Hand-over after the visit to a garden brand that sells only through its web shop.

They want a wire-free LiDAR robotic lawn mower for private gardens with trees, slopes and no boundary cable. Plan for 20,000 a year. It should sell at about €1,900, so they want it ex works at no more than €600.

**Lawn work**
- Cutting width at least 250 mm; cutting height set from the phone, 35 to 75 mm.
- Slopes of 40%, and at least 0.5 m/s on the flat.
- Roots and humps must not stall the cutter.
- 18 V system, 95 W average draw, 3.3 hours per charge.

**Size and mass**
- At most 800 × 560 × 380 mm, to suit the dock's roof.
- At most 20 kg, so that one courier or customer can lift it.

**Dock (exists already)**
- Its tongue is 70 mm wide and 14 mm thick, centred 213 mm above the ground, and reaches 30 mm into the mower.
- A sprung contact on each edge opens to 82 mm overall. It supplies 21 V at 5.5 A.

**Safety and weather**
- IEC 60335-2-107. The blades stop within 2 s when someone stops or lifts the mower.
- Hitting a fixed obstacle at full speed must be noticed and must damage neither side.
- IPX6, because people hose it down. It stays outdoors all season, in full sun.

**Shipping and returns**
- It ships assembled, in one carton, and must survive a 600 mm drop in it.
- Their costliest returns are water in the electronics and whole machines sent back for one worn part. Customers must be able to change battery, blades and wheels with hand tools, without opening the housing round the electronics.

Processes and suppliers are ours to choose.

# The design

**What the garden asks of the drive**

I plan for 18 kg, which is 177 N. On a 40% slope, with a tenth of the weight as rolling drag, the mower needs 177 × (0.371 + 0.093) = 82 N. On wheels of 118 mm radius that is 4.8 N·m for each of two driven wheels.

Four driven wheels would grip better, but they add two gearmotors, two bearing housings and two motor bridges. The €600 aim rules that out. Two front wheels drive and steer by their difference in speed, and two casters trail. Driving the rear wheels would help uphill grip, but then the small casters would meet roots first. I put the 236 mm wheels in front and accept the loss.

Each wheel has an 18 V, 40 W brushless motor with a 70:1 planetary gearbox. It gives 5.5 N·m continuously and 10 N·m at peak. At 49 rpm the mower would run at 0.61 m/s; the controller holds it at 0.52 m/s.

**Where a 280 mm disc fits**

The two gearmotors lie on one axis, with their undersides 90 mm above the lawn. At the highest cut the guard over the disc reaches 112 mm, so the disc cannot sit under them. It goes 187 mm behind the axle, ahead of the casters. The battery lies just ahead of the axle, to load the driven wheels.

Five small pivoting blades fold back when they hit something, which a rigid bar cannot do. A 120 W motor drives the disc directly at 2,800 rpm and gives 0.4 N·m. The tips run at 41 m/s.

**Carrying the wheel load into plastic**

About two thirds of the weight rests on the driven axle, so each wheel carries about 60 N. The tread's middle is 42 mm outside the outer of two 6001 bearings, which sit 8 mm apart. The outer one therefore sees 60 × 50 / 8 = 375 N, or 1.1 kN in a threefold bump, against a static rating of about 2.4 kN. A side force acts 118 mm below the axis: 100 N can add 100 × 118 / 8 = 1.5 kN, and together with such a bump that exceeds the rating. This is a weak spot: the bearings must sit farther apart, or the outer one be larger, before it is tested.

A die-cast A380 housing holds the bearings and spreads the load over four screws 60 mm apart in the tub's wall. The wheel is moulded PA6-GF30 and takes its torque from two flats on the 12 mm shaft. At 10 N·m the pressure at the flats' edges is 3 × 10,000 / (2 × 3.3² × 24.5), about 56 MPa, against some 110 MPa that moist PA6-GF30 bears once; wear from constant reversing is to be tested.

**One sealed tub, not a sealed body**

Sealing the outer shell would mean sealing every sensor, key and trim opening in it. Instead, motors and main electronics sit in a tub with a lid, and the shell only sheds water. A die-cast tub would be stiffer, but aluminium is more than twice as dense and dearer at this size. Both price and mass lead to PP-GF30, injection moulded.

A 4 mm silicone cord, squeezed to 3 mm by 20 screws, seals the lid. A rubber bellows closes the opening for the cutting motor. The battery socket, itself sealed, sits on an O-ring in the bay's roof. Without that, only the hatch gasket, which the customer refits, would keep water out of the tub. Four M12 sockets in the side walls, no two of them alike, carry the leads to the shell and the LiDAR. No lead inside the tub is fixed to the lid, so it lifts off once the LiDAR's outer plug is undone.

The shell is ASA for the sun. Its nose leans back under the widest line and would lock in an upright mould, so the chin is a separate moulding. Apron and skirt are PP, which bends at a kerb.

**A cutter that rises over roots**

Sliding columns need close guides, which can jam when a root lifts one edge of the deck. I hang the deck on two parallel arms, 115 mm long, whose pins stay inside the tub. A stepper with a Tr8 × 2 screw sets the height from 30 to 85 mm, and the screw holds without power. It is rated for 70 N, and the deck weighs roughly 20 N.

The deck's yoke only rests on the nut, so the deck can float up by 10 mm. A spring relieves it by about 4 N at a 60 mm cut, so a root still feels most of its weight. The arms move the disc up to 6 mm fore and aft, which a slot at the yoke and the bellows allow.

**Touching, lifting, stopping**

At the drive's 0.61 m/s the mower would carry about 3.3 J. The bumper slides 16 mm against two springs and two foam buffers. The buffers give 2 × 110 N at the end and the springs about 50 N, some 270 N in all. That is slightly over the 260 N that I set for the bar, so the bar must be recalculated for the higher force and if need be stiffened, and full-speed hits need testing. Springs and buffers absorb about 2 J. Braking and flex must take the rest, which would be 1.3 J. The controller therefore holds the top speed over the ground at 0.52 m/s, which leaves 18 × 0.52² / 2 = 2.4 J, and so 0.4 J for braking and flex. The motors' rotors, geared 70:1, hold another 1.1 J; whether braking takes that in time has to be worked out.

Magnets and Hall switches sense the bumper, a 6 mm drop of each caster, and the stop button. Every sensor reads "safe" only while its magnet is present and its lead whole. The stop button has two channels, and each opens one of two relays in series. Shorting the blade motor's windings brakes the disc. With an inertia near 0.004 kg·m², stopping in 2 s takes 0.004 × 293 / 2 = 0.6 N·m on average, between the motor's rated 0.4 and its peak of 0.8; what shorting really gives must be measured.

**A LiDAR that looks over everything**

The LiDAR is the highest point. It stands on a die-cast bracket screwed to the lid, not on the shell, so the shell's flex does not turn it directly. The gap round its dome is only a little over 1 mm, though, and a harder knock will reach it. The opening must be widened to suit the shell's measured give.

**Bought parts and leads**

Battery, gearmotors, blade motor, stepper, LiDAR, cameras, computer, bearings and seals are bought. The pack holds 18 V × 20 Ah = 360 Wh. Its 20 cells, 21.7 mm across and 70 mm tall, stand in two rows of ten, 43 × 217 mm, in a bay of 54 × 250 mm that is 85 mm high. Leads lie in slotted ribs along the tub's walls. The blade motor's 8 mm lead has a free loop for the lift.

**Building and repairing it**

The tub takes its bearings, sockets, heat sink, apron and skirt first, then the drives, bellows and deck, casters and main board. The lid goes on with the LiDAR, and the tub is tested for leaks, with the battery bay open, so that the socket's seal is tried too, and a dummy clamp ring under the bellows, before the shell hides it. Bumper, wheels, blades and battery come last, so they also come off first.

A wheel needs its snap-on cover and one M6 screw removed, and a blade one shoulder screw. The battery leaves through a hatch below, held by eight screws.

**Check against the brief**

- **Size:** met, 727 long, 508 across the bumper, about 342 mm to the top of the dome.
- **Mass:** not shown yet. 18 kg is planned against 20 kg; the parts' masses have to be added up.
- **Cutting width and height:** met, 280 mm, and 30 to 85 mm. The disc leaves a strip of about 114 mm uncut along a wall.
- **Speed:** to be tested. The drive reaches 0.61 m/s, but the limit of 0.52 m/s is only 4% above the 0.5 m/s asked for, so the controller must hold it closely.
- **40% slope:** torque is met, 5.5 against 4.8 N·m. Grip is the weak point and is to be tested. With the centre of gravity about 140 mm up, some 164 × 2/3 − 66 × 140 / 385 = 85 N stay on the driven wheels uphill. With 8 N of drag at the casters that calls for a friction coefficient of (66 + 8) / 85, or nearly 0.9. Grass seldom gives that. Above a slope of 25%, where climbing forwards takes (43 + 7) / 99, or 0.5, the controller therefore mows only downhill and climbs backwards, with the disc stopped because the tail has neither bumper nor camera. On 40% that takes (66 + 3) / (109 + 24), again about 0.5. That grip, and roots under the leading casters, are to be tested.
- **18 V, 95 W, 3.3 hours:** the voltage is met, the rest is to be tested. A pack of 17.5 Ah would hold 315 Wh, and 315 / 95 = 3.3 h would leave nothing for the way back to the dock. With 20 Ah, 20 × 18 − 95 × 3.3 leaves about 46 Wh.
- **Roots and humps:** 10 mm of float; to be tested.
- **Dock:** met for size. The contacts stand 78.8 mm apart, so they press the dock's springs in, and the charging socket is rated for 12 A against 5.5 A. The pocket leaves only about 2.8 mm above and below the tongue, so docking on soft ground is to be tested.
- **Collision:** to be tested for hits on the bumper, above all at its corners. Missed elsewhere: objects lower than about 88 mm pass under the bumper, and the shell above it and the tail have no touch sensing. There the controller takes a jolt or a jump in wheel current as a touch; limits and damage are to be tested. A lower lip on the bumper, and touch switches for shell and tail, have to be designed before release.
- **Safety standard and 2 s stop:** missed for a lifted nose, otherwise to be tested. Only the casters sense lifting mechanically; a raised nose is detected by the tilt sensor. That one must allow the 22° of a 40% slope, so the front needs lift switches too. The drives are screwed fast and cannot drop as the casters do, so what trips these switches has to be worked out.
- **IPX6:** to be tested, above all at the lid's cord, the bellows and the shaft seals. The caster stems slide in their bearings without a seal of their own, but outside the tub's wall. The keypad board hangs in the shell, open from below, and needs a protective coating that isn't in the model yet.
- **Sun:** the ASA shell serves it; a season's exposure is to be tested, and so is the heat in the closed tub.
- **Carton drop:** to be tested. The packing, not drawn yet, must bear on the body and keep clear of the dome and the casters, whose 10 mm stems can bend under 90 N sideways at the tyre.
- **Customer repairs:** met. The lid stays shut for battery, blades and wheels. The battery socket has its own seal, so the tub does not depend on how well the customer refits the hatch gasket, which guards only the pack and its contacts.
- **€600:** not costed; parts and assembly must be priced before release. Two driven wheels and a moulded tub and wheels serve it.
- **20,000 a year:** moulds, die castings and stampings suit this volume.

**A raised nose**

The model that follows has no front lift switches. Their lack holds up its release, since running blades can maim.

design.py (build123d, millimetres) builds the pieces and their assembly, and ends with product, the parts list, where each made piece names the folder of its shop programs. Part 1 of 4:

FILE: design.py
"""Wire-free LiDAR lawn mower. x runs rearward from the bumper's tip, y to the mower's right, z up from the lawn."""
import functools
import math

from build123d import *


# ---- Axes
AXLE_X, WHEEL_R, WHEEL_Y = 241, 118, 218  # drive axle, radius over the studs, middle of the tread
SWIVEL_X, SWIVEL_Y, TRAIL, CASTER_R = 608, 144, 18, 53
DISC_X, CUT_R, CUT_HEIGHT, CUT_LOW, CUT_HIGH = 428, 140, 60, 30, 85
BUMPER_STROKE, STOP_STROKE, CASTER_DROP = 16, 7, 6
DRAFT = math.tan(math.radians(1))
WALL = 3

# ---- Shell: its character lines, one row a station from the nose round to the tail.
# Columns: lower edge, widest line, hollow of the flank, tail crease, shoulder; each (x, y, z).
FLANK = [
    ((72, 0, 128), (45, 0, 184), (53, 0, 197), (61, 0, 210), (69, 0, 223)),
    ((72, 55, 128), (45, 55, 184), (53, 55, 197), (61, 55, 210), (69, 55, 223)),
    ((73, 98, 129), (46, 100, 184), (54, 99, 197), (62, 98, 210), (70, 97, 223)),
    ((77, 123, 135), (51, 125, 186), (59, 123, 199), (66, 121, 211), (74, 119, 224)),
    ((87, 142, 148), (66, 143, 192), (72, 140, 205), (78, 138, 217), (85, 136, 229)),
    ((108, 169, 173), (98, 170, 208), (103, 167, 220), (108, 165, 231), (113, 163, 242)),
    ((145, 204, 209), (142, 206, 233), (145, 203, 242), (148, 200, 250), (151, 197, 258)),
    ((195, 237, 241), (195, 238, 254), (197, 234, 261), (198, 229, 267), (200, 225, 274)),
    ((248, 249.6, 250), (248, 250, 262), (249, 245, 268), (250, 239, 274), (251, 233, 280)),
    ((299, 246.6, 236), (299, 247, 250), (299, 240, 259), (299, 233, 268), (299, 226, 277)),
    ((346, 240.5, 200), (346, 241, 218), (346, 230, 233), (346, 220, 251), (345, 212, 271)),
    ((380, 238.4, 154), (380, 239, 176), (382, 225, 201), (382, 213, 232), (380, 204, 264)),
    ((404, 239.5, 118), (404, 240, 137), (410, 228, 170), (412, 214, 213), (410, 201, 258)),
    ((430, 241.1, 105), (430, 241.5, 119), (438, 233, 152), (441, 218, 199), (440, 199, 252)),
    ((472, 242.6, 107), (472, 243, 120), (476, 238, 144), (478, 227, 178), (478, 198, 246)),
    ((530, 243.6, 114), (530, 244, 127), (530, 240, 146), (530, 233, 172), (528, 196, 243)),
    ((595, 241.6, 126), (595, 242, 139), (594, 237, 162), (593, 226, 194), (582, 191, 246)),
    ((654.9, 232.6, 138), (655, 233, 151), (651, 225, 181), (645, 211, 219), (621, 180, 254)),
    ((699.7, 200.7, 153), (700, 201, 166), (692, 193, 197), (683, 179, 234), (646, 155, 261)),
    ((720.6, 144.9, 167), (721, 145, 180), (711, 140, 208), (699, 131, 239), (657, 115, 264)),
    ((725.6, 75, 171), (726, 75, 184), (715, 73, 210), (703, 69, 239), (660, 61, 265)),
    ((726.6, 0, 171), (727, 0, 184), (716, 0, 210), (704, 0, 239), (661, 0, 265)),
]
CHIN_STATIONS, PANEL_STATIONS, CREASE_BLEND = 7, (2, 6, 10, 14, 17, 20), 3
CHIN_END, CHIN_GAP, CHIN_LAP = 195, 0.15, 7  # the undercut chin is a moulding of its own, with its seam on the widest line
# The roof: x, height on the centre line, half width of the spine, its crown, the drop beside it and the width of that drop.
ROOF = [
    (40, 203, 124, 1, 0, 25), (70, 223.5, 119, 1, 0, 25), (94, 238.5, 113, 3, 2, 25), (135, 262, 103, 5, 6, 25),
    (176, 281, 95, 5, 8, 27), (216, 293, 89, 4, 11, 30), (257, 298.5, 87, 3, 13, 34), (298, 300.5, 91, 3, 17, 38),
    (339, 299, 101, 5, 20, 42), (393, 291, 113, 6, 23, 46), (447, 282, 118, 6, 27, 48), (501, 274, 119, 5, 28, 50),
    (542, 270, 120, 4, 27, 52), (583, 267.5, 121, 3, 21, 54), (624, 266.5, 121, 2, 12, 56), (660, 265, 121, 1, 8, 56), (700, 262, 121, 1, 6, 56),
]
ROOF_STEP, ROOF_LANES = 30, (20, 58, 88, 100, 112, 132, 162, 205, 280)  # the roof's patches; lane 100 follows the spine's edge
ROOF_WALL, SPINE_BLEND, SHOULDER_R = 3.2, 3, 8

# ---- Apron and skirt: under each station of the shell, the knee, the top of the chamfer and the foot
HEM_Z, APRON_Z, HEM_WALL, HEM_GAP, SPLIT_X = 52, 62, 3, 0.6, 243
HEM = [
    ((74, 0, 88), (80, 0, 70), (88, 0)), ((74, 55, 88), (80, 55, 70), (88, 55)), ((75, 97, 88), (81, 96, 70), (89, 95)),
    ((80, 121, 90), (85, 119, 70), (92, 117)), ((90, 139, 100), (95, 137, 70), (100, 134)), ((111, 166, 130), (116, 161, 70), (119, 158)),
    ((148, 200, 175), (153, 183, 70), (155, 178)), ((196, 234, 200), (199, 205, 70), (200, 198)), ((248, 246, 200), (248, 215, 70), (248, 208)),
    ((299, 244, 190), (299, 216, 70), (299, 208)), ((346, 237, 160), (346, 214, 70), (346, 207)), ((380, 235, 120), (380, 226, 68), (380, 219)),
    ((404, 237, 96), (404, 235, 66), (404, 229)), ((430, 239, 88), (430, 237, 64), (430, 231)), ((472, 241, 88), (472, 239, 64), (472, 232)),
    ((530, 241, 92), (530, 239, 65), (530, 232)), ((594, 239, 98), (593, 237, 67), (592, 230)), ((652, 229, 104), (649, 226, 70), (645, 218)),
    ((695, 197, 110), (690, 193, 72), (682, 187)), ((712, 142, 116), (704, 140, 72), (695, 138)), ((716, 74, 118), (707, 73, 72), (697, 72)),
    ((717, 0, 118), (708, 0, 72), (698, 0)),
]

WELL_R, WELL_Y, DRIVE_NOTCH = 125.5, 178, 43
WINDOW = (127, 88, 124.5)  # half width, sill and head of the bumper's window
TUNNEL = [(360, 200, 0), (560, 200, 0), (688, 100, 0)]
CASTER_WELL_R, NOTCH_X, NOTCH_PITCH, NOTCHES, NOTCH_W = 76.5, 420, 27.4, 10, 13
SKIRT_SCREWS, SKIRT_DRAINS, APRON_SCREWS = [(414, 218), (555, 218), (687, 180)], [(427, 223), (693.5, 8)], [(114, 123), (163, 167.5)]
ARCH_PINS, ARCH_TOP = [(226, 4, 4), (256, 12, 3)], (236, 244.5)  # the shell's pins in the tops of apron and skirt: x, length and width; their y and lower end
APRON_LEDGE, LEDGE_RIBS = [(95, 112, 12), (106, 136, 8), (125, 136, 4)], (20, 103)

# ---- What sits on the shell
PLINTH_FOOT = [(175, 15, 6), (211, 68, 8), (308, 67, 8), (330, 18, 6)]
PLINTH_TILT, PLINTH_KNEE, PLINTH_TOE, PLINTH_GROOVES, GROOVE_PITCH = 4.6, (211, 309), (184, 286), 17, 4.6
PLINTH_SCREWS, LIDAR_TOP, LIDAR_H, LIDAR_W, DOME_D = [(225, 47), (291, 47)], (252, 0, 341), 60, 65, 51
LIDAR_HOLES = [(-18, 24), (18, 24)]
PANEL_AT = Pos(466, 0, 285) * Rot(0, 7, 0)
PANEL_FOOT = [(-110, 16, 3), (-86, 67, 3), (81, 66, 3), (108, 13, 3)]
PANEL_TOP = [(-106, 14, 2), (-80, 59, 2), (65, 57, 2), (96, 11, 2)]
KEY_FIELD, FILM_T, LAMP_WINDOW = [(40, 10, 2), (60, 54, 2), (64, 54, 1), (93, 10, 2)], 0.2, 2.5
KEYS, KEY_LAMPS, BEACON_X = [(81, 0), (52, 0), (64, 34), (64, -34)], [(71, 0), (61, 0), (64, 20), (64, -20)], -95
PANEL_DEPTH, PANEL_WALL, KEYPAD_Z, KEYPAD_SCREWS, KEY_WINDOW, PIPE_L = 10, 2.5, -8.5, [(-66, 36), (38, 36), (72, 16)], 13, 6
STOP_X, STOP_TOP, STOP_FLOOR = 618, 273.5, 252
STOP_POST_Y, STOP_MAGNET_Z, STOP_STEM, STOP_HALL = 32, 231.5, (8.6, 14), (600, 230)
STOP_BORE = (6.5, 8)  # the posts' bores widen upward, so that a button pressed at one end rocks and does not bind
STOP_SHAPE = [(-22, 30, 2), (-7, 46, 2), (7, 46, 2), (22, 30, 2)]
POD_SEAM, POD_SCREWS, POD_POST_TOP = 263, [(92, 19)], 264
POD_RIM = [(61, 50, 2), (88, 57, 4), (106, 42, 4)]
POD_BASE = [(65, 42, 2), (86, 46, 4), (103, 35, 4)]
POD_LENSES, POD_LENS_D, HOOD_GROOVES, HOOD_PITCH = (27, 1, -23, -35), 6, 9, 3.5
RAIN_X, RAIN_PITCH, NOSE_LENS_Z, NOSE_LENS_X = 144, 11, 160, 51.5
PORT_Z, PORT_W, PORT_H, PORT_BACK, PORT_MOUTH, PORT_SLOPE = 213, 92, 26, 672, 715, 22.7
SHELL_SCREWS = [(96, 60, 218), (400, 184, 241), (580, 180, 226)]  # x, y and the height of the joint

# ---- Bumper
BUMPER_Z, BUMPER_TOP, SUPPORT_Y, SLIDE_X, GUIDE_Z = 95, 119, 103, 84, 108
BUMPER_PLAN = [(0, 145, 130), (50, 249, 14), (99, 254, 1.5), (50, 160, 110)]
BUMPER_PADS, BUMPER_NOSES = (24, 72, 120, 171), (22, 30, 4, 3)
BUMPER_BOSSES, STRIP_SCREWS, SUPPORT_SCREW_X = [(26, 122), (35, 172), (59, 223)], [(11, 103), (11, 0)], 52
BUMPER_SEAM = [(35, 152, 90), (84, 246), (120, 246)]
BUMPER_MAGNET = (72, 116, 29)  # y, z and how far behind the slide's face
COLUMN_X, COLUMN_W, SHOULDER_L, BUFFER_Y, BUFFER = 120, 20, 40, 14, (6, 20, 30)  # the tub's columns, the guide screws, the buffers (bore, outside, length)
GUIDE_TUBE = (COLUMN_X - SHOULDER_L - SLIDE_X, COLUMN_X - BUMPER_STROKE - SLIDE_X)  # its ends, from the slide's face

# ---- Tub and lid
FLOOR_Z, FLOOR_TOP, WALL_TOP, LID_Z, LID_TOP = 134, 137, 185, 188, 256
DECK_PLATE = [(85, 118, 12), (118, 158, 10), (150, 175, 10), (191, 175, 3), (197, 160.5, 2), (285, 160.5, 2), (291, 175, 3), (378, 175, 5), (392, 228, 8), (640, 224, 20), (700, 184, 10), (712, 130, 20)]
SEAL_LINE = [(113.5, 131, 15), (146, 158.5, 20), (520, 158.5, 25), (565, 129.5, 25), (670, 129.5, 15), (695.5, 104, 15)]
LID_SCREWS = [(103.5, 28), (103.5, 88), (180, 168.5), (303, 168.5), (370, 168.5), (440, 168.5), (510, 168.5), (572, 139.5), (650, 139.5), (705.5, 62)]
DOME_FOOT = [(120, 125, 12), (149, 152, 16), (518, 152, 20), (562, 123, 20), (640, 123, 15)]
DOME_TOP = [(178, 80, 12), (197, 100, 16), (500, 100, 20), (530, 86, 20), (556, 86, 15)]
TURRET, LID_CHANNEL, SEAL_NIBS = (566, 612, 22, 240), (249, 268, 251), 28  # over the stop button's sensors: x, x, half width, top; under the LiDAR's plug: x, x, floor
WALL_FOOT, WALL_CREST = 1.8, 1.2  # half the thickness of the tub's wall
PORTS = {"nose": (463, -1), "keypad": (488, -1), "LiDAR": (463, 1), "charging": (488, 1)}  # the M12 sockets in the tub's side walls: x and side
SOCKET_Z, SOCKET_THREAD, SOCKET_SEAT, SOCKET_TAIL, PLUG_BEND, PLUG_ARM = 166, 16, 2.4, 9, 27, 30
LANE_Z, COMBS, BLADE_CLIP, BLADE_LEAD_D = 153, (385, 435, 514), (372, 109, 195), 8
LANES = {  # where each lead lies in the combs: y and diameter
    "computer": (92, 4), "stop": (98, 3), "right caster": (120, 3), "LiDAR": (126, 4), "charger plus": (132, 2.5), "charger minus": (137, 2.5),
    "lift": (-91, 3.5), "home": (-97, 3), "speaker plus": (-102.5, 1.5), "speaker minus": (-106.5, 1.5), "left caster": (-114, 3), "rain": (-121, 3.5), "camera": (-128, 3.5), "keypad": (-135, 3.5),
}
FOAM_T, GASKET_T = 2, 1.3  # free and squeezed
FACE_CORD, FACE_GROOVE, MOTOR_SEAL, SPEAKER_SEAL, BATTERY_SEAL, VENT_D = 1.5, (2.1, 1.15), 54, 36, 28, 12  # O-rings on faces: cord, width and depth of the groove, bores
VENT_AT, ANTENNA_AT, BRACKET_SCREWS = (345, 65), (585, -86, 185), [(228, 46), (286, 46)]
BAY, BAY_Z, BAY_ROOF, HATCH_SCREWS, SOCKET_AT = (138, 192, 125), 80, 165, [(150, 136), (180, 136), (127, 45), (203, 45)], (165, 110)
HATCH_FINS, HATCH_Z = 27, 69
MAIN_BOARD, BOARD_Z, BOARD_T, BOARD_SCREWS = (152, 291, 96), 178, 1.6, [(160, 88), (283, 88), (283, 0), (160, 0)]
PLUGS = {  # the main board's sockets: x, y and height
    "battery": (178, 82, 14), "right caster": (198, 89, 6), "charger": (214, 86, 12), "stop": (230, 89, 6), "computer": (248, 89, 7), "LiDAR": (264, 89, 7),
    "right bumper": (160, 60, 6), "left bumper": (160, -60, 6),
    "keypad": (178, -89, 6), "left caster": (194, -89, 6), "home": (210, -89, 6), "lift": (228, -89, 7), "rain": (246, -89, 6),
    "left wheel": (269, -56, 12), "right wheel": (269, 0, 12), "blade": (269, 56, 12),
}
HALL_SIZE, HALL_PITCH, HALL_PLUG, HALL_SENSORS, KEYPAD_PLUG = (32, 16), 24, (0, -3.5), [(2.3, 6), (-2.3, 6)], (-50, -30)
# At rest the magnets of bumper, casters and stop button hold their two sensors on, with 7.5 to 10 mT (4.4 are needed). The field passes through nil after 3.5 of the bumper's stroke,
# 4.7 of a caster's drop and 2.2 of the stop button's stroke, and is the wrong way from there on. The lift's magnet switches its sensors on 1 before the lowest cut.
HALL_SEATS = [(125, BUMPER_MAGNET[0], 128.5, 90), (125, -BUMPER_MAGNET[0], 128.5, 90), (SWIVEL_X, 119, 174.5, 0), (SWIVEL_X, -119, 174.5, 180), (546, -44, 171, 0)]
SINK_PLAN, SINK_Z, SINK_FINS, SINK_PITCH = [(627, 61, 6), (655, 75, 20), (684, 82, 6)], 84, 15, 10.5
SINK_FLANGE, SINK_BOSS_HOLE = [(613, 66, 6), (662, 96, 8), (691, 96, 6)], 8
SINK_SCREWS, COMPUTER_SCREWS = [(619, 58), (619, 20), (672, 89)], [(641, 50), (673, 50)]
SPEAKER_AT, SPEAKER_LUGS, SOCKET_LUGS, ANTENNA_LUGS, LUG_Z = (345, -112), 27.5, 20.5, 34, 6

# ---- Wheel drives
MOTOR_D, MOTOR_L, MOTOR_FACE, MOTOR_PCD, GEAR_RATIO = 56, 90, 162, 45, 70
SHAFT_D, SHAFT_PLAY, SHAFT_FLATS, HUB_IN, HUB_OUT = 12, 0.03, 10, 199, 227
PAD_Y, PAD_BORE, FLANGE_W, FLANGE_T, FLANGE_PITCH, NOSE_END = 172, 62, 76, 4, 60, 196
TROUGH_KNEE, TROUGH_TAPER = 93, (35, 6)  # inboard of this y the motors' troughs narrow (over a length, by a radius), and the guard floats up past them

# ---- Wheels and casters
TREAD_W, TREAD_R, DRUM_R, STUD_ROWS, STUD_BASE, STUD_TOP = 62, 110.5, 107.5, 32, 15.5, 7
STUD_LANES = (-21.5, -4.3, 12.9)
RING_R, RING_W, COVER_R, COVER_Z, SPOKE_RISE, SPOKE_TURN, WHEEL_RIBS, RING_NOTCH_TURN = 104, 2.8, 91.5, 32.6, 2.8, 40, 10, -8
HOOKS, HOOK_W, RIB_TURN, COVER_FOOT = 4, 12, 9, 28.05
CASTER_W, CASTER_DRUM, CASTER_GROOVES, STEM_D, STEM_BEND = 44, 47, 24, 10, 12
STEM_LEG, STEM_KNEE, TOWER_TOP, BUSH_D, CAP_HOOK_R, CAP_HOOK_W = 33, 115, 158.5, 12, 42.6, 7
SWIVEL_BEARING, SWIVEL_FLANGE, SHANK_D, SHANK_FOOT = (22, 6), (25, 1.5), 9.94, 128  # F6900; the stem's ground shank slides in its inner rings
SWIVEL_BORE = SWIVEL_BEARING[0] - 0.05  # reamed, a press fit in the plastic tower
STEM_TOP = TOWER_TOP + SWIVEL_FLANGE[1] + 1 + CASTER_DROP

# ---- Deck; its heights count from the blades' plane
BLADES, BLADE, BLADE_PIVOT_R, BLADE_HOLE = 5, (35, 18, 0.6), 119, 6.3
CARRIER_R, PLATE_R, PLATE_T, HUB_PCD = 126, 113, 0.8, 36
GUARD_RIM, GUARD_ROOF = 8, 24
GUARD_FOOT = [(-154, 62, 30), (-140, 122, 30), (-85, 165, 60), (102, 165, 4), (102, 65, 72), (184, 65, 4)]
GUARD_TOP = [(-138, 56, 30), (-124, 110, 30), (-78, 146, 60), (94, 146, 4), (94, 57, 58), (164, 57, 4)]
GUARD_TEETH = [(-153, 26), (-147, 64), (-124, 102), (-92, 132)]
CUP_FLOOR, CUP_TOP, CUP_R, CUP_SCREW_R, BLADE_MOTOR = 28.5, 156, 48, 39.5, (63, 60, 44)  # motor: diameter, length, screw circle
ARM_L, ARM_Y, ARM_PIVOTS, PIN_D, SPRING_ARM = 115, 50, (122, 148), 6, 36
PIN_PLAY, ARM_BUSH_D, CORE_STOCK = 0.03, 8, 0.5  # the pivots' holes are cored smaller by CORE_STOCK, and reamed
OPENING_R, BELLOWS_R, BELLOWS_FOLDS, CLAMP_R, FRAME_TOP = 65, (51.5, 64), 4, 80, 142
BELLOWS_T, FOLD_R, BEAD_R, COLLAR_D = 0.8, 0.8, 70, 7
CLAMP_TURNS, DRIVER_HOLE = (22, 55, 90, 125, 158), 10  # the screws round the bellows' bead, each side; the driver reaches the foremost through the arms
LIFT_X, LIFT_FACE, LIFT_LEAD, LIFT_SCREW_L, ROD_X = 530, 164.5, 2, 77, 500
YOKE_T, FLOAT, TRUNNION_D, HOME_MAGNET, FLAG_T, OVERTRAVEL = 6, 10, 5, (16, -30), 1, 1.5
NEMA17_SIDE, NEMA17_PITCH, NEMA17_PILOT = 42.3, 31, 22

# ---- Thread-forming screws: size, pilot hole, clearance hole, boss
BIG, SMALL, SMALL_PILOT = (3.9, 3.2, 4.4, 9), (2.9, 2.3, 3.3, 6.5), 7.2
INSERT_M4, INSERT_M6 = (5.6, 8), (8, 12.7)  # heat-set inserts: hole and length; their knurls, 6.3 and 8.7 across, melt into the wall

# ---- Shapes that many pieces are built from
def both(half):
    """A list of (x, y, ...) on the right side, and the same on the left: a closed outline, or places in pairs."""
    return [*half, *((p[0], -p[1], *p[2:]) for p in reversed(half) if p[1])]


def polar(r, angle):
    return r * math.cos(math.radians(angle)), r * math.sin(math.radians(angle))


def oblong(x0, x1, y0, y1, r=0):
    return [(x0, y0, r), (x1, y0, r), (x1, y1, r), (x0, y1, r)]


def outline(corners, z=0, inset=0):
    """A closed wire at height z through corners (x, y, radius), drawn in by inset: one size, or one for the side after each corner."""
    points = [Vector(c[0], c[1], z) for c in corners]
    insets = inset if isinstance(inset, list) else [inset] * len(points)
    way = math.copysign(1, sum(a.cross(b).Z for a, b in zip(points, points[1:] + points[:1])))
    bends = []
    for k, (p, corner) in enumerate(zip(points, corners)):
        u, v = (p - points[k - 1]).normalized(), (points[(k + 1) % len(points)] - p).normalized()
        p, turn = p + (v * insets[k - 1] - u * insets[k]) * (way / u.cross(v).Z), math.atan2(u.cross(v).Z, u.dot(v))
        r = max(corner[2] - min(insets[k - 1], insets[k]) * math.copysign(1, turn * way), 0.3) if len(corner) > 2 and corner[2] else 0
        leg = r * math.tan(abs(turn) / 2)
        bends.append((p - u * leg, p + (v - u).normalized() * (r / math.cos(turn / 2) - r), p + v * leg) if r else (p,))
    edges = []
    for bend, following in zip(bends, bends[1:] + bends[:1]):
        edges += [Edge.make_three_point_arc(*bend)] if len(bend) > 1 else []
        edges.append(Edge.make_line(bend[-1], following[0]))
    return Wire(edges)


def stack(corners, *levels):
    """A solid through the outline at each level (z, inset)."""
    return Solid.make_loft([outline(corners, *level) for level in levels], ruled=True)


def lofted(*levels):
    """A solid through outlines (corners, z, inset) that have as many corners each."""
    return Solid.make_loft([outline(*level) for level in levels], ruled=True)


def drafted(corners, wide, narrow, inset=0, draft=DRAFT):
    """The outline at height wide, tapering by its draft toward height narrow."""
    return stack(corners, (wide, inset), (narrow, inset + draft * abs(narrow - wide)))


def block(x0, x1, y0, y1, z0, z1):
    return Solid.make_box(abs(x1 - x0), abs(y1 - y0), abs(z1 - z0), Plane(origin=(min(x0, x1), min(y0, y1), min(z0, z1))))


def turned(profile, x=0, y=0):
    """A profile (r, z, radius of the corner) revolved about the upright through x, y."""
    return Solid.revolve(Face(outline(profile)).rotate(Axis.X, 90), 360, Axis.Z).translate((x, y, 0))


def peg(x, y, z0, z1, d0, d1=None):
    """An upright cylinder, or a cone from diameter d0 at z0 to d1 at z1."""
    return turned([(0, z0), (d0 / 2, z0), ((d1 or d0) / 2, z1), (0, z1)], x, y)


def boss(x, y, root, tip, d):
    """A drafted peg that is d across at its tip."""
    return peg(x, y, root, tip, d + 2 * DRAFT * abs(tip - root), d)


def rib(a, b, root, tip, t):
    """A drafted rib from a to b that is t thick at its tip."""
    side = Vector(a[1] - b[1], b[0] - a[0]).normalized() * (t / 2)
    corners = [(p[0] + s * side.X, p[1] + s * side.Y) for p, s in ((a, 1), (b, 1), (b, -1), (a, -1))]
    return stack(corners, (tip, 0), (root, -0.7 * DRAFT * abs(tip - root)))


def across(profile, y0, y1):
    """A profile (x, z, radius) extruded from y0 to y1."""
    return Solid.extrude(Face(outline(profile)).rotate(Axis.X, 90).translate((0, y0, 0)), (0, y1 - y0, 0))


def facing(origin, way, x_dir=None):
    """The place of something whose own z points that way."""
    return Plane(origin=origin, z_dir=way, x_dir=x_dir or ((0, 1, 0) if abs(way[0]) > 0.9 else (1, 0, 0))).location


def two_sides(*solids):
    return [*solids, *(s.mirror(Plane.XZ) for s in solids)]


def cut(solids):
    """Takes solids out of the piece that is being built."""
    add(solids, mode=Mode.SUBTRACT, clean=False)


def join(solids):
    """Adds solids to the piece that is being built."""
    add(solids, clean=False)


def pilot(x, y, mouth, end, size):
    """The cored hole for a thread-forming screw, with its lead-in."""
    way, r, taper = math.copysign(1, end - mouth), size[1] / 2, 0.35 * DRAFT * abs(end - mouth)
    return turned([(0, mouth - way), (r + 0.4, mouth - way), (r + 0.4, mouth), (r + taper, mouth + 0.5 * way), (r - taper, end), (0, end)], x, y)


def ring(r0, r1, z0, z1, x=0, y=0):
    return turned([(r0, z0), (r1, z0), (r1, z1), (r0, z1)], x, y)


def seal_groove(bore, z, x=0, y=0):
    """The groove for an O-ring in a face that looks up."""
    width, depth = FACE_GROOVE
    return ring((bore + FACE_CORD - width) / 2, (bore + FACE_CORD + width) / 2, z - depth, z + 0.5, x, y)


def spun(solid, count, start=0):
    """Copies of a solid evenly round the z axis."""
    return [solid.rotate(Axis.Z, start + 360 * k / count) for k in range(count)]


# ---- The skin
def girdle(half):
    """A smooth closed line round the mower through one point at each station."""
    def closed(points):
        return [*points, *(Vector(p.X, -p.Y, p.Z) for p in points[-2:0:-1])] * 3
    guide, points, run = closed([(Vector(row[1]) + Vector(row[3])) / 2 for row in FLANK]), closed(half), [0]
    for a, b in zip(guide, guide[1:]):
        run.append(run[-1] + math.hypot(b.X - a.X, b.Y - a.Y))
    def way(k):
        g, h = run[k] - run[k - 1], run[k + 1] - run[k]
        return ((points[k] - points[k - 1]) * (h / g) + (points[k + 1] - points[k]) * (g / h)) / (g + h)
    count = len(points) // 3
    knots = [*PANEL_STATIONS, *(count - k for k in reversed(PANEL_STATIONS)), count + PANEL_STATIONS[0]]
    return [Edge.make_spline(points[a:b + 1], [way(a), way(b)], parameters=run[a:b + 1], scale=False) for a, b in zip(knots, knots[1:])]


def band(*lines):
    """The faces between neighbouring lines."""
    edges = [girdle(line) for line in lines]
    return [Face.make_surface_from_curves(a, b) for low, high in zip(edges, edges[1:]) for a, b in zip(low, high)]


def girdled(lines):
    """The body inside the lines, of which the first and the last lie level."""
    return Solid(Shell([Face(Wire(girdle(lines[0]))), *band(*lines), Face(Wire(girdle(lines[-1])))]))


def tangent(line, k):
    before = line[k - 1] if k else Vector(line[1].X, -line[1].Y, line[1].Z)
    after = line[k + 1] if k + 1 < len(line) else Vector(line[-2].X, -line[-2].Y, line[-2].Z)
    return ((line[k] - before).normalized() + (after - line[k]).normalized()).normalized()


def moved_in(line, inset=0, rise=0, z=None):
    """The line drawn in by inset in plan, and raised or laid flat at z."""
    flat = [Vector(p.X, p.Y) for p in line]
    return [q + tangent(flat, k).cross(Vector(0, 0, 1)) * inset + Vector(0, 0, p.Z + rise if z is None else z) for k, (p, q) in enumerate(zip(line, flat))]


def under(lines, depth):
    """The lines, listed from the bottom up, at that depth under the surface that they span."""
    out = []
    for i, line in enumerate(lines):
        row = []
        for k, p in enumerate(line):
            normals = [tangent(line, k).cross(lines[j + 1][k] - lines[j][k]).normalized() for j in (max(i - 1, 0), min(i, len(lines) - 2))]
            row.append(p + (normals[0] + normals[1]) * (depth / (1 + normals[0].dot(normals[1]))))
        out.append(row)
    return out


def toward(line, other, far):
    return [p + (q - p).normalized() * far for p, q in zip(line, other)]


def blended(before, line, after, size):
    """Three lines that round the crease between two faces."""
    a, b = toward(line, before, size), toward(line, after, size)
    return [a, [(p + r) / 4 + q / 2 for p, q, r in zip(a, line, b)], b]


def flank_lines(depth=0):
    lines = [[Vector(row[i]) for row in FLANK] for i in range(5)]
    if not depth:
        return lines
    lines = under(lines, depth)
    upright = [Vector(q.X if row[0][0] > 500 else row[0][0], q.Y, row[0][2]) for q, row in zip(moved_in(lines[1], -0.4), FLANK)]  # behind the chin the inside opens downward
    lines[0][CHIN_STATIONS:] = upright[CHIN_STATIONS:]
    return lines


def roof_row(x):
    k = min(max(sum(row[0] <= x for row in ROOF) - 1, 0), len(ROOF) - 2)
    a, b, c, d = (ROOF[min(max(k + j, 0), len(ROOF) - 1)] for j in (-1, 0, 1, 2))
    h, t = c[0] - b[0], (x - b[0]) / (c[0] - b[0])
    return [(1 + 2 * t) * (1 - t) ** 2 * q + t * t * (3 - 2 * t) * r + h * t * (1 - t) * ((1 - t) * (r - p) / (c[0] - a[0]) - t * (s - q) / (d[0] - b[0])) for p, q, r, s in zip(a, b, c, d)]


def roof_z(x, y=0):
    """Height of the shell's roof."""
    _, top, spine, crown, drop, width = roof_row(x)
    out = SPINE_BLEND * math.log1p(math.exp((abs(y) - spine) / SPINE_BLEND))
    return top - crown * ((abs(y) - out) / spine) ** 2 - drop * (1 - math.exp(-out / width)) - 0.025 * out


@functools.cache
def sky(depth=0):
    """All that lies over the roof, lowered by depth."""
    if depth:
        return sky().translate((0, 0, -depth))
    def spot(x, v):
        spine = roof_row(x)[2]
        y = math.copysign(abs(v) + (spine - 100) * math.sin(min(abs(v) / 80, 1) * math.pi / 2), v)
        return Vector(x, y, roof_z(x, y))
    def handles(a, b):
        return [(a, 0), (a, (b - a) / 3), (b, (a - b) / 3), (b, 0)]
    def pole(x, dx, v, dv, e=0.01):
        p = spot(x, v)
        return p + (spot(x + e, v) - spot(x - e, v)) * (dx / 2 / e) + (spot(x, v + e) - spot(x, v - e)) * (dv / 2 / e)
    xs, vs = range(ROOF[0][0], ROOF[-1][0] + 1, ROOF_STEP), [*(-v for v in reversed(ROOF_LANES)), *ROOF_LANES]
    faces = [Face.make_bezier_surface([[pole(*u, *v) for v in handles(c, d)] for u in handles(a, b)]) for a, b in zip(xs, xs[1:]) for c, d in zip(vs, vs[1:])]
    return Solid(Shell(faces + walls_over(Shell(faces))))


def free_edges(faces):
    """The rim of a sheet of faces."""
    users = {}
    for face in faces:
        for edge in face.edges():
            users[edge] = users.get(edge, 0) + 1
    return [edge for edge, count in users.items() if count == 1]


def walls_over(sheet, top=400):
    """The sides and the lid of the room over a sheet."""
    rim = free_edges(sheet.faces())
    lid = [Edge.make_line(*(Vector(p.X, p.Y, top) for p in (edge.position_at(0), edge.position_at(1)))) for edge in rim]
    return [*(Face.make_surface_from_curves(a, b) for a, b in zip(rim, lid)), Face(Wire(lid))]


def roofed(lines, depth, blend=0):
    """The faces that span the lines, and the roof that closes them."""
    past = toward(lines[-1], lines[-2], -9)
    body = girdled([moved_in(lines[0], z=0), *lines[:-1], past, moved_in(past, z=330)]).cut(sky(depth))
    if blend:
        body = body.fillet(blend, free_edges(body.faces().filter_by(GeomType.BEZIER)))
    return [face for face in body.faces() if min(v.Z for v in face.vertices()) > 1]


@functools.cache
def shell_wall():
    edge, widest, hollow, crease, shoulder = flank_lines()
    outside = roofed([edge, *blended(edge, widest, hollow, CREASE_BLEND), hollow, *blended(hollow, crease, shoulder, CREASE_BLEND), shoulder], 0, SHOULDER_R)
    inner = flank_lines(WALL)
    return Solid(Shell([*outside, *band(edge, inner[0]), *roofed(inner, ROOF_WALL)]))


def chin_lines():
    """Round the chin's section: up its face, in along the seam, over the lap behind the shell's wall, and down its back."""
    (edge, widest, hollow, *_), inner, lap, back = (flank_lines(depth) for depth in (0, WALL, WALL + 0.08, WALL + 1.7))
    return [edge, *blended(edge, widest, hollow, CREASE_BLEND)[:2], toward(lap[1], lap[2], 1), toward(lap[1], lap[2], CHIN_LAP), toward(back[1], back[2], CHIN_LAP - 1.2), back[1], toward(inner[1], inner[0], 5), inner[0]]


def hoop(*lines):
    """The ring whose section has a corner on each line."""
    return Solid(Shell(band(*lines, lines[0])))


def chin_room():
    edge, _, seam, root, *_ = chin_lines()
    return hoop(moved_in(edge, -6, -8), moved_in(toward(seam, root, -4), 0, CHIN_GAP), moved_in(toward(root, seam, -4), 0, CHIN_GAP), moved_in(edge, 9, -8)) & block(0, CHIN_END + CHIN_GAP, -300, 300, 0, 300)


def hem_lines(depth=0):
    top = moved_in(flank_lines()[0], 0.3, -HEM_GAP)
    lines = [[Vector(*row[2], HEM_Z) for row in HEM], [Vector(row[1]) for row in HEM], [Vector(row[0]) for row in HEM], top]
    return [moved_in(line, depth * 1.05, depth * (k < 2) / (k + 1)) for k, line in enumerate(lines)]


@functools.cache
def hem_wall():
    """The black bowl under the shell, from which apron and skirt are cut, and the room up to the middle of its wall."""
    outside, inside, middle = hem_lines(), hem_lines(HEM_WALL), hem_lines(HEM_WALL / 2)
    bowl = Solid(Shell([Face(Wire(girdle(outside[0]))), *band(*outside, *reversed(inside)), Face(Wire(girdle(inside[0])))]))
    top = toward(middle[-1], middle[-2], 1)
    room = girdled([*middle[:-1], top, moved_in(top, 2.4), moved_in(moved_in(top, 9), z=270)])
    return bowl, room


def wheel_well(grow=0):
    r, lean = WELL_R + grow, 8
    arch = [(AXLE_X - r - lean / 2, 0), (AXLE_X - r + lean / 2, WHEEL_R + r, r - 3), (AXLE_X + r - lean / 2, WHEEL_R + r, r - 3), (AXLE_X + r + lean / 2, 0)]
    return across(arch, 150, 300) & drafted(oblong(0, 500, WELL_Y - 1 - grow, 400), -10, 260)


def y_on(line, x):
    """Where a line passes x on the right side."""
    points = [edge.position_at(k / 40) for edge in girdle(line)[:5] for k in range(41)]
    a, b = next((a, b) for a, b in zip(points, points[1:]) if a.X <= x < b.X)
    return a + (b - a) * ((x - a.X) / (b.X - a.X))


# ---- Shell and what sits on it
RAIN_AT = Pos(RAIN_X, 0, roof_z(RAIN_X) + 0.03) * Rot(0, -math.degrees(math.atan((roof_z(RAIN_X + 5) - roof_z(RAIN_X - 5)) / 10)), 0)
BADGE_AT = facing((57.2, 0, 204), (-13, 0, 8), (8, 0, 13))
LIDAR_AT = Pos(*LIDAR_TOP) * Rot(0, -PLINTH_TILT, 0) * Pos(0, 0, -LIDAR_H)
POD_FACE_AT = facing((63, 0, 252.5), (-21, 0, -4), (0, -1, 0))
NOSE_LENS_AT = facing((NOSE_LENS_X, 0, NOSE_LENS_Z), (-1, 0, 0))
PORT_AT = facing((PORT_BACK, 0, PORT_Z), (1, 0, 0))
STOP_AT = Pos(STOP_X, 0, 0)
CUPS = [(x, y, 290) for x, y in both(PLINTH_SCREWS)]  # sunk seats of the screws that hold the plinth


def port_outline():
    return oblong(-PORT_W / 2, PORT_W / 2, -PORT_H / 2, PORT_H / 2, 8)


def shell_screw_well(x, y, top, bottom=FLOOR_Z, cup=0):
    """A hollow post that takes a screw from below: the post, and its bore. With cup, a cone so deep on its top centres the boss that it carries."""
    grow, r = 2 * DRAFT * (top - bottom), BIG[2] / 2
    mouth = [(r, top), (BIG[3] / 2 + 0.15, top), (BIG[3] / 2 + 2.2, top + cup + 1), (0, top + cup + 1)] if cup else [(r, top + 3), (0, top + 3)]
    return boss(x, y, bottom + 1, top + cup, 14.5 if cup else 13.5), turned([(0, bottom - 1), (4.5 + grow / 2, bottom - 1), (4.5, top - WALL), (r, top - WALL), *mouth], x, y)


def arch_outline(x, length, width):
    return oblong(x - length / 2, x + length / 2, ARCH_TOP[0] - width / 2, ARCH_TOP[0] + width / 2, width / 2 - 0.1)


def arch_socket(pin):
    """The boss on top of a wheel well that takes one of the shell's pins, and its hole with the lead-in."""
    corners, foot = arch_outline(*pin), ARCH_TOP[1]
    return stack(corners, (foot - 2, -2.7), (foot + 9, -2.5)), stack(corners, (foot - 6, -0.35), (foot + 6, -0.35), (foot + 10, -1.9))


def make_shell():
    stop = [(x + STOP_X, y, r) for x, y, r in both(STOP_SHAPE)]
    hanging = [PANEL_AT * stack(both(PANEL_FOOT), (-PANEL_DEPTH - WALL, -2.2), (4, -5.2)), drafted(stop, 275, STOP_FLOOR - WALL, -4.4),
               *(boss(x, y, z + 16, z - 2.5, 12) for x, y, z in CUPS), *(boss(x, y, z + 30, z, BIG[3]) for x, y, z in both(SHELL_SCREWS))]
    middle = under(flank_lines(), WALL / 2)
    flanks = girdled([moved_in(middle[1], z=0), *middle[1:], moved_in(middle[-1], z=330)])
    with BuildPart() as shell:
        join(shell_wall().cut(chin_room()))
        join([solid.cut(sky(ROOF_WALL / 2)) for solid in hanging])
        join([boss(STOP_X, y, STOP_FLOOR - 1, STOP_FLOOR - 8, 10.5) for y in (STOP_POST_Y, -STOP_POST_Y)])
        join([solid & flanks for solid in two_sides(*(stack(arch_outline(*pin), (ARCH_TOP[1], 0.7), (ARCH_TOP[1] + 2, 0), (280, -0.33)) for pin in ARCH_PINS))])
        join([boss(x, y, 225, POD_POST_TOP, 11.4) & sky(ROOF_WALL / 2) for x, y in both(POD_SCREWS)])
        cut([PANEL_AT * stack(both(PANEL_FOOT), (-PANEL_DEPTH, 0), (6, -2.8)), drafted(stop, 280, STOP_FLOOR, -1.7),
             *(peg(x, y, z, z + 20, 7.2, 8) for x, y, z in CUPS), *(pilot(x, y, z, roof_z(x, y) - 4.5, BIG) for x, y, z in both(SHELL_SCREWS))])
        cut([PANEL_AT * stack(both(PANEL_FOOT), (-PANEL_DEPTH - 5, 10), (-PANEL_DEPTH + 1, 9)), *(peg(x, y, z - 5, z + 1, SMALL[2]) for x, y, z in CUPS),
             *(peg(STOP_X, y, STOP_FLOOR - 9, STOP_FLOOR + 1, *STOP_BORE) for y in (STOP_POST_Y, -STOP_POST_Y)),
             STOP_AT * drafted(stop_stem(), STOP_FLOOR + 1, STOP_FLOOR - 4, -2.5),  # the well drains round the button's stem, onto the lid
             *(turned([(0, 225), (4.1, 225), (3.5, POD_POST_TOP - 2.5), (SMALL[2] / 2, POD_POST_TOP - 2.5), (SMALL[2] / 2, POD_POST_TOP + 1), (0, POD_POST_TOP + 1)], x, y) for x, y in both(POD_SCREWS)),
             *shell_openings(), port_opening()])
        cut(two_sides(*(drafted(oblong(x, x + 1.6, y_on(flank_lines()[1], x).Y - 1.4, 260), 270, 240) for x in range(246, 263, 5))))  # gills over the wheel
    return shell.part


def make_chin():
    with BuildPart() as chin:
        join(hoop(*chin_lines()) & block(0, CHIN_END, -300, 300, 0, 300))
        join((NOSE_LENS_AT * peg(0, 0, -14, 0, 23, 22)) & across([(46.6, 184), (73.6, 128), (30, 128), (30, 184)], -20, 20))
        cut(lens_opening())
    return chin.part


def lens_opening():
    return NOSE_LENS_AT * peg(0, 0, -18, 2, 16.9, 17.3)


def port_opening():
    return PORT_AT * stack(port_outline(), (28, -0.1), (85, -1.1))


def shell_openings():
    """Openings under plinth, rain pad and pod."""
    return [drafted(oblong(217, 298, -37, 37, 5), 310, 280), drafted(oblong(RAIN_X - 4, RAIN_X + 7, -10.5, 10.5, 4), 275, 255), drafted(oblong(86, 99, -7, 7, 5), 250, 225)]


def plinth_hill(depth=0):
    """The plinth's faceted hill, at that depth under its surface."""
    (x0, z0), (x1, z1) = PLINTH_TOE, PLINTH_KNEE
    slope, toe = math.tan(math.radians(PLINTH_TILT)), (z1 - z0) / (x1 - x0)
    side = [(x0 - 30, z0 - 30 * toe), (x1, z1), (x1 + 150, z1 + 150 * slope), (x1 + 150, 240), (x0 - 30, 240)]
    foot = [(166, 17, 3), (205, 76, 4), (316, 76, 4), (346, 22, 3)]
    crest = [(188, 8, 3), (220, 35, 4), (291, 35, 4), (295, 12, 3)]
    return lofted((both(foot), 274, 1.35 * depth), (both(crest), 319, 1.35 * depth)) & Solid.extrude(Face(outline(side, 0, depth)).rotate(Axis.X, 90).translate((0, -90, 0)), (0, 180, 0))


def make_plinth():
    (x0, z0), (x1, z1) = PLINTH_TOE, PLINTH_KNEE
    slope, toe = math.tan(math.radians(PLINTH_TILT)), (z1 - z0) / (x1 - x0)
    lanes = [GROOVE_PITCH * (k - PLINTH_GROOVES // 2) for k in range(PLINTH_GROOVES)]
    def groove(y):
        return Solid.make_loft([outline([(y - 0.7, z - 1.3), (y + 0.7, z - 1.3), (y + 1.5, z + 1), (y - 1.5, z + 1)]).moved(facing((x, 0, 0), (1, 0, 0)))
                                for x, z in ((x0, z0 + 1.6), (x0 + 5, z0 + 5 * toe), (x1, z1), (x1 + 100, z1 + 100 * slope))], ruled=True)
    with BuildPart() as plinth:
        join(plinth_hill() & drafted(both(PLINTH_FOOT), 270, 325, 1.5))
        join(drafted(both(PLINTH_FOOT), 270, 310, -0.4).cut(sky(-1.4)))
        cut(plinth_hill(3.2))
        add(sky(-0.1), mode=Mode.INTERSECT, clean=False)
        join([boss(x, y, z + 30, z, SMALL[3]) & plinth_hill(1.6) for x, y, z in CUPS])
        cut([groove(y) for y in lanes] + [pilot(x, y, z, z + 11.5, SMALL) for x, y, z in CUPS])
        cut(LIDAR_AT * peg(0, 0, 24, 36, DOME_D + 1.4, DOME_D + 4))
    return plinth.part


def make_panel():
    foot, top = both(PANEL_FOOT), both(PANEL_TOP)
    with BuildPart() as panel:
        join(lofted((foot, -PANEL_DEPTH, 0.3), (foot, -6, 0.4), (top, 0, 0)))
        cut(lofted((foot, -PANEL_DEPTH - 1, 3.4), (foot, -7, 3.6), (top, -PANEL_WALL, 1.6)))
        join([boss(x, y, -1.5, KEYPAD_Z, SMALL[3]) for x, y in both(KEYPAD_SCREWS)])
        cut([pilot(x, y, KEYPAD_Z, -1.5, SMALL) for x, y in both(KEYPAD_SCREWS)] + [stack(both(KEY_FIELD), (-FILM_T, -0.3), (1, -0.4))])
        cut([peg(x, y, -3, 1, KEY_WINDOW) for x, y in KEYS] + [peg(x, y, -3, 1, 2) for x, y in KEY_LAMPS] + [stack(oblong(BEACON_X - 4, BEACON_X + 4, -9, 9, 2), (-3, 0), (1, -0.1))])
    return panel.part


def make_key_film():
    with BuildPart() as film:
        with BuildSketch():
            add(Face(outline(both(KEY_FIELD))))
            with Locations(*KEY_LAMPS):
                Circle(LAMP_WINDOW / 2, mode=Mode.SUBTRACT)
        extrude(amount=FILM_T, dir=(0, 0, 1))
    return film.part

def make_beacon():
    gem = both([(-7, 7), (-2.5, 13), (2.5, 13), (7, 7)])
    with BuildPart() as beacon:
        join(stack(gem, (0, 0), (1.5, 0.05), (4.5, 2.8)))
        join(stack(oblong(-4, 4, -9, 9, 2), (0.5, 0.05), (-2.5, 0.15)))
        cut(stack(oblong(-2.4, 2.4, -7.4, 7.4, 1), (-3, 0), (2, 0.2)))
    return beacon.part


def stop_stem():
    return oblong(-STOP_STEM[0] / 2, STOP_STEM[0] / 2, -STOP_STEM[1] / 2, STOP_STEM[1] / 2, 1.5)


def make_stop_button():
    shape, skirt, tip, seat = both(STOP_SHAPE), STOP_FLOOR + STOP_STROKE, STOP_MAGNET_Z - 5.5, STOP_MAGNET_Z + 5
    with BuildPart() as button:
        join(stack(shape, (skirt, 0), (STOP_TOP - 6.5, 0.3), (STOP_TOP, 6.5)))
        cut(stack(shape, (skirt - 1, 2.3), (STOP_TOP - 7.5, 2.6), (STOP_TOP - 2.5, 7.4)))
        join([peg(0, y, STOP_TOP - 2, STOP_FLOOR - 8, 6.7, 5.7) for y in (STOP_POST_Y, -STOP_POST_Y)] + [stack(stop_stem(), (tip, 0), (STOP_TOP - 2, -0.55))])
        cut([pilot(0, y, STOP_FLOOR - 8, STOP_FLOOR + 2, SMALL) for y in (STOP_POST_Y, -STOP_POST_Y)])
        cut([stack(oblong(-2.55, 2.55, -5.05, 5.05), (tip - 1, -0.6), (tip + 0.5, -0.12), (seat, 0)), stack(oblong(-2.1, 2.1, -4.7, 4.7, 0.8), (seat - 1, 0), (STOP_TOP - 2.5, 0.35))])  # the magnet stands on edge in the stem
    return button.part


def pod_window_outline(top=10.7):
    return [(-44 - 0.15 * (top - 1), top), (-44, 1), (-38, -5), (38, -5), (44, 1), (44 + 0.15 * (top - 1), top)]


def pod_bowl(depth=0):
    foot = drafted(oblong(79, 102.8, -31, 31, 4), 243 + depth, 220, depth)
    return lofted((both(POD_BASE), 242 + depth, 1.05 * depth), (both(POD_RIM), POD_SEAM + depth, 0.65 * depth)).fuse(foot)


def make_pod_body():
    (x, y), clear = POD_SCREWS[0], 6.55
    locators = [((x - 13, y), (x - clear, y)), ((x + 13, y), (x + clear, y)), ((x, y + 13), (x, y + clear))]  # ribs that bear on the shell's posts
    with BuildPart() as pod:
        join(pod_bowl())
        join([lofted((oblong(102, 114.5, y - 0.8, y + 0.8), 246), (oblong(105, 115.5, y - 1, y + 1), POD_SEAM)) for y in range(-32, 33, 8)])  # cooling fins
        cut(pod_bowl(2.2))
        join(two_sides(*(rib(a, b, 226, 246, 1.3) & pod_bowl(1.1) for a, b in locators)))
        add(sky(-0.1), mode=Mode.INTERSECT, clean=False)
        cut(pod_window_seat())
    return pod.part


def pod_window_seat():
    return POD_FACE_AT * stack(pod_window_outline(14), (-3.5, 0), (2, 0))


def pod_hood_hill(depth=0):
    ridge = [(52, POD_SEAM + 1), (85, 282), (112, 272), (112, 250), (52, 250)]
    eave, crest = [(57.5, 51, 2), (88, 57, 4), (106, 42, 4)], [(59, 38, 2), (86, 40, 4), (101, 31, 4)]
    body = lofted((both(eave), POD_SEAM - bool(depth), depth), (both(eave), POD_SEAM + 3 - depth / 2, depth + 0.1), (both(crest), 284, 1.3 * depth))
    return body & Solid.extrude(Face(outline(ridge, 0, depth)).rotate(Axis.X, 90).translate((0, -70, 0)), (0, 140, 0))


def make_pod_hood():
    with BuildPart() as hood:
        join(pod_hood_hill())
        cut(pod_hood_hill(2.2))
        join([boss(x, y, 284, POD_POST_TOP, SMALL[3]) & pod_hood_hill(1.1) for x, y in both(POD_SCREWS)])
        cut([pilot(x, y, POD_POST_TOP, POD_POST_TOP + 11.5, SMALL) for x, y in both(POD_SCREWS)])
        cut([across([(66, 271.3), (83, 280.5), (83, 290), (66, 290)], y - 0.7, y + 0.7) for y in (HOOD_PITCH * (k - HOOD_GROOVES // 2) for k in range(HOOD_GROOVES))])
    return hood.part


def make_pod_window():
    with BuildPart() as window:
        join(stack(pod_window_outline(10.2), (-2.2, 0.05), (0, 0.1)))
        with Locations(*[(-y, 4, 0) for y in POD_LENSES]):
            Hole(POD_LENS_D / 2 + 0.2, 3)  # room for the scatter of the lenses' pitch, which the adhesive fills
    return window.part


def make_badge():
    with BuildPart() as badge:
        join(stack([(-18, -15, 14), (18, -22, 14), (18, 22, 14), (-18, 15, 14)], (0, 0), (0.6, 0.05), (1.2, 0.8)))
    return badge.part


def make_rain_pad():
    with BuildPart() as pad:
        join(stack(oblong(-10.5, 10.5, -16, 16, 10), (0, 0), (0.8, 0.05), (1.8, 1.6)))
        join([boss(0, y, 0.5, -3.5, 6) for y in (RAIN_PITCH / 2, -RAIN_PITCH / 2)])
        with Locations((0, RAIN_PITCH / 2, 2), (0, -RAIN_PITCH / 2, 2)):
            Hole(1.28, 6)
    return pad.part


ELECTRODE = [(0, -9), (1, -9), (1.25, -8.6), (1.25, 0), (2.4, 0), (2.4, 0.6), (1.9, 1.4), (1, 1.9), (0, 2)]


def make_rain_electrode():
    with BuildPart() as electrode:
        with BuildSketch(Plane.XZ):
            Polygon(*ELECTRODE, align=None)
        revolve(axis=Axis.Z)
    return electrode.part


def make_lens_bezel():
    with BuildPart() as bezel:
        with BuildSketch(Plane.XZ):
            Polygon((7, -9), (8.3, -9), (8.5, 0), (10.5, 0), (10.4, 1), (9.8, 1.6), (7.8, 1.6), (7.1, 0.6), align=None)
        revolve(axis=Axis.Z)
    return bezel.part


def port_face(out=0):
    """All that lies outside the tail's sloping wall, as seen from the charging port."""
    return Pos(0, 0, PORT_MOUTH - PORT_BACK + out) * Rot(-PORT_SLOPE, 0, 0) * block(-70, 70, -50, 50, 0, 60)


def make_charging_port():
    with BuildPart() as port:
        join(stack(port_outline(), (0, 1.1), (60, 0)))
        join(stack(port_outline(), (30, -3.4), (60, -2.9)) & port_face())
        cut([stack(port_outline(), (2.5, 3.4), (61, 2.3)), port_face(1.8)])
        with Locations((CONTACT_X, 0, 2.5), (-CONTACT_X, 0, 2.5)):
            Hole(1.7, 3)
    return port.part


CONTACT_X, CONTACT_W, CONTACT_T, CONTACT_BEND, CONTACT_HOLE = 32, 10, 0.6, 1.2, 3.2
CONTACT_HEEL, CONTACT_FOOT, CONTACT_LEG = 5, 8, 32


def make_charging_contact():
    r, t = CONTACT_BEND, CONTACT_T
    with BuildPart() as contact:
        with BuildSketch(Plane.XZ):
            add(Face(outline([(-CONTACT_HEEL, 0), (CONTACT_FOOT, 0, r + t), (CONTACT_FOOT, CONTACT_LEG), (CONTACT_FOOT - t, CONTACT_LEG), (CONTACT_FOOT - t, t, r), (-CONTACT_HEEL, t)])))
        extrude(amount=CONTACT_W / 2, both=True)
        with Locations((0, 0, t)):
            Hole(CONTACT_HOLE / 2, t)
    return contact.part


# ---- Apron and skirt
def hem_half(x0, x1, posts):
    """The part of the bowl between x0 and x1 with its wheel wells, and the hollow posts that its screws stand in."""
    bowl, room = hem_wall()
    zone = block(x0, x1, -300, 300, 0, 300)
    walls = [solid & room for solid in two_sides(wheel_well(HEM_WALL)) + posts]
    return bowl.fuse(*walls).cut(*two_sides(wheel_well())).cut(drive_notch()) & zone


def drive_notch():
    return across([(AXLE_X - DRIVE_NOTCH - 2, 0), (AXLE_X - DRIVE_NOTCH, WHEEL_R + DRIVE_NOTCH, 12), (AXLE_X + DRIVE_NOTCH, WHEEL_R + DRIVE_NOTCH, 12), (AXLE_X + DRIVE_NOTCH + 2, 0)], -190, 190)


def bumper_window():
    half, sill, head = WINDOW
    return facing((60, 0, 0), (1, 0, 0)) * drafted(oblong(-half, half, sill, head, 7), -20, 36, -0.7)


def driver_slots():
    """The driver's way to the shell's front screws, and room for the hatch's front ears."""
    slots = [oblong(85, 106, y - 7, y + 7, 6) for _, y, _ in both(SHELL_SCREWS[:1])] + [oblong(x - 8, x + 12, y - 8, y + 8, 4) for x, y in both(HATCH_SCREWS) if x < BAY[0]]
    return [drafted(slot, APRON_Z - 2, APRON_Z + 20) for slot in slots]


def apron_tab():
    """The outline of the tab on each wheel well that is screwed to the tub's floor."""
    x, y = APRON_SCREWS[1]
    return oblong(x - 9, x + 9, y - 8, WELL_Y)


def make_apron():
    wells, (x, y) = [shell_screw_well(x, y, FLOOR_Z, APRON_Z + 16) for x, y in both(APRON_SCREWS[:1])], APRON_SCREWS[1]
    ledge, ceiling, front, (socket, socket_hole) = both(APRON_LEDGE), APRON_Z + 16, APRON_LEDGE[0][0], arch_socket(ARCH_PINS[0])
    gusset = facing((0, 0, 0), (1, 0, 0)) * stack([(y - 6, FLOOR_Z - 2), (WELL_Y, FLOOR_Z - 2), (WELL_Y - 0.5, FLOOR_Z - 24)], (0, 0), (300, 0))
    pad = lofted((oblong(x - 9, x + 9, WELL_Y - 2.8, WELL_Y - 1), APRON_Z), (oblong(x - 9, x + 9, WELL_Y - 3.5, WELL_Y), FLOOR_Z - 1))  # turns the wall's draft round under the tab
    tab = [stack(apron_tab(), (FLOOR_Z - WALL, 0), (FLOOR_Z, 0)), pad, *(gusset & rib((u, y - 8), (u, WELL_Y), FLOOR_Z, FLOOR_Z - 25, 1.6) for u in (x - 7, x + 7))]
    ledge_ribs = [rib((front - 1, v), (front + 8, v), ceiling + 1, APRON_Z + 2, 1.6) & across([(front - 1, APRON_Z + 2), (front + 8, ceiling + 1), (front - 1, ceiling + 1)], v - 3, v + 3) for v in LEDGE_RIBS]
    with BuildPart() as apron:
        join(hem_half(0, SPLIT_X - HEM_GAP, [drafted(oblong(60, 131, -200, 200), APRON_Z - 1, APRON_Z + HEM_WALL)]))
        join([drafted(ledge, APRON_Z + 1, ceiling + 2.5, -HEM_WALL), *(post for post, _ in wells), *two_sides(*tab, socket.cut(wheel_well(1)))])
        cut([block(0, 300, -300, 300, 0, APRON_Z), bumper_window()])
        cut(drafted(ledge, APRON_Z - 1, ceiling))
        join(two_sides(*ledge_ribs, stack(oblong(109, 117, 62, 110, 1), (ceiling + 0.5, 0), (ceiling - 1.5, 0.4))))
        cut([bore for _, bore in wells] + driver_slots() + two_sides(peg(x, y, FLOOR_Z - 5, FLOOR_Z + 1, BIG[2]), socket_hole))
    return apron.part


def tunnel(low, high):
    """The room of deck and casters inside the skirt; low and high are what it is widened by at foot and top."""
    rooms = [stack(both(TUNNEL), (HEM_Z - 1, -low), (FLOOR_Z - 0.5, -high)), *(peg(SWIVEL_X, y, HEM_Z - 1, FLOOR_Z - 0.5, 2 * (CASTER_WELL_R + low), 2 * (CASTER_WELL_R + high)) for y in (SWIVEL_Y, -SWIVEL_Y))]
    return rooms[0].fuse(*rooms[1:])


def behind_wheels():
    return across([(377, HEM_Z - 2), (379, FLOOR_Z + 1), (800, FLOOR_Z + 1), (800, HEM_Z - 2)], -300, 300)


def skirt_notch(x, depth):
    """A notch in the skirt's hem (depth 0), or the pad behind it."""
    foot, chamfer, knee = (y_on(line, x) for line in hem_lines()[:3])
    ahead = y_on(hem_lines()[1], x + 2) - y_on(hem_lines()[1], x - 2)
    top = chamfer + (knee - chamfer) * (13 / (knee.Z - chamfer.Z))
    place = Plane(origin=(x, chamfer.Y, 0), x_dir=(-ahead.Y, ahead.X, 0), z_dir=(0, 0, 1)).location
    lean = math.cos(math.atan2(ahead.Y, ahead.X))
    a, b = ((foot.Y - chamfer.Y) * lean + 1, HEM_Z), ((top.Y - chamfer.Y) * lean, top.Z)
    if depth:
        return place * across([(a[0] - 1.6, a[1] + 1.2), (-1.5, chamfer.Z), (b[0] - 1.2, b[1]), (b[0] - depth, b[1] + 0.5), (a[0] - depth - 0.2, a[1] + 1.2)], -NOTCH_W / 2 - 2, NOTCH_W / 2 + 2)
    return place * (across([(a[0] - 0.2, a[1] - 1), (b[0] + 0.3, b[1] + 1), (9, b[1] + 1), (9, a[1] - 1)], -NOTCH_W, NOTCH_W) & drafted(oblong(-20, 20, -NOTCH_W / 2, NOTCH_W / 2), HEM_Z - 2, 90, 0, 0.05))


def make_skirt():
    wells, (socket, socket_hole) = [shell_screw_well(x, y, FLOOR_Z, HEM_Z) for x, y in both(SKIRT_SCREWS)], arch_socket(ARCH_PINS[1])
    notches = [NOTCH_X + k * NOTCH_PITCH for k in range(NOTCHES)]
    fence = tunnel(2.4, 0.7).cut(tunnel(0, -1.3), block(0, 800, -300, 300, 0, HEM_Z + 1)) & behind_wheels()
    flap = [rib((370, 208), (408, 208), HEM_Z + 1, 38, 2) & across([(360, 60), (360, 38.5), (415, 48.5), (415, 60)], 190, 220), rib((371, 200), (371, 208.5), HEM_Z + 1, 41.5, 1.8)]
    with BuildPart() as skirt:
        join(hem_half(SPLIT_X + HEM_GAP, 800, [post for post, _ in wells]))
        join([fence, *two_sides(socket.cut(wheel_well(1)), *flap, *(skirt_notch(x, 2.6) for x in notches))])
        cut([tunnel(0, -1.3) & block(372.5, 800, -300, 300, 0, HEM_Z + 4), drafted(oblong(200, 380, -WELL_Y + 3, WELL_Y - 3), HEM_Z + 4, HEM_Z - 2)])
        cut([bore for _, bore in wells] + two_sides(socket_hole, *(skirt_notch(x, 0) for x in notches), *(peg(x, y, HEM_Z - 1, HEM_Z + 4, 3) for x, y in SKIRT_DRAINS)))
    return skirt.part


# ---- Bumper
def domed(corners, foot, top, noses, depth):
    """A solid on the outline whose sides roll over toward its top, each by its own nose; with depth, the room inside it."""
    wires = []
    for angle in map(math.radians, range(0, 85, 14)):
        rise, roll = math.sin(angle) / math.sin(math.radians(84)), (1 - math.cos(angle)) ** 1.3
        low = foot - bool(depth)
        wires.append(outline(corners, low + (top - depth - low) * rise, [depth + 0.6 * rise + max(nose - depth, 0.3 * nose) * roll for nose in noses]))
    return Solid.make_loft(wires)


def bumper_bar(depth=0):
    front, wing, end, rear = BUMPER_NOSES
    return domed(both(BUMPER_PLAN), BUMPER_Z, BUMPER_TOP, (wing, end, rear, rear, rear, end, wing, front), depth)


def bumper_support(y, depth=0):
    plan = [(40, y - 30), (58, y - 12.5, 14), (SLIDE_X, y - 13.5, 2), (SLIDE_X, y + 13.5, 2), (58, y + 12.5, 14), (40, y + 30)]
    return domed(plan, BUMPER_Z, 122, (9, 9, 0.5, 9, 9, 0), depth) & across([(30, 80), (30, 116 - depth), (56, 117 - depth), (80, 123 - depth), (95, 123 - depth), (95, 80)], y - 40, y + 40)
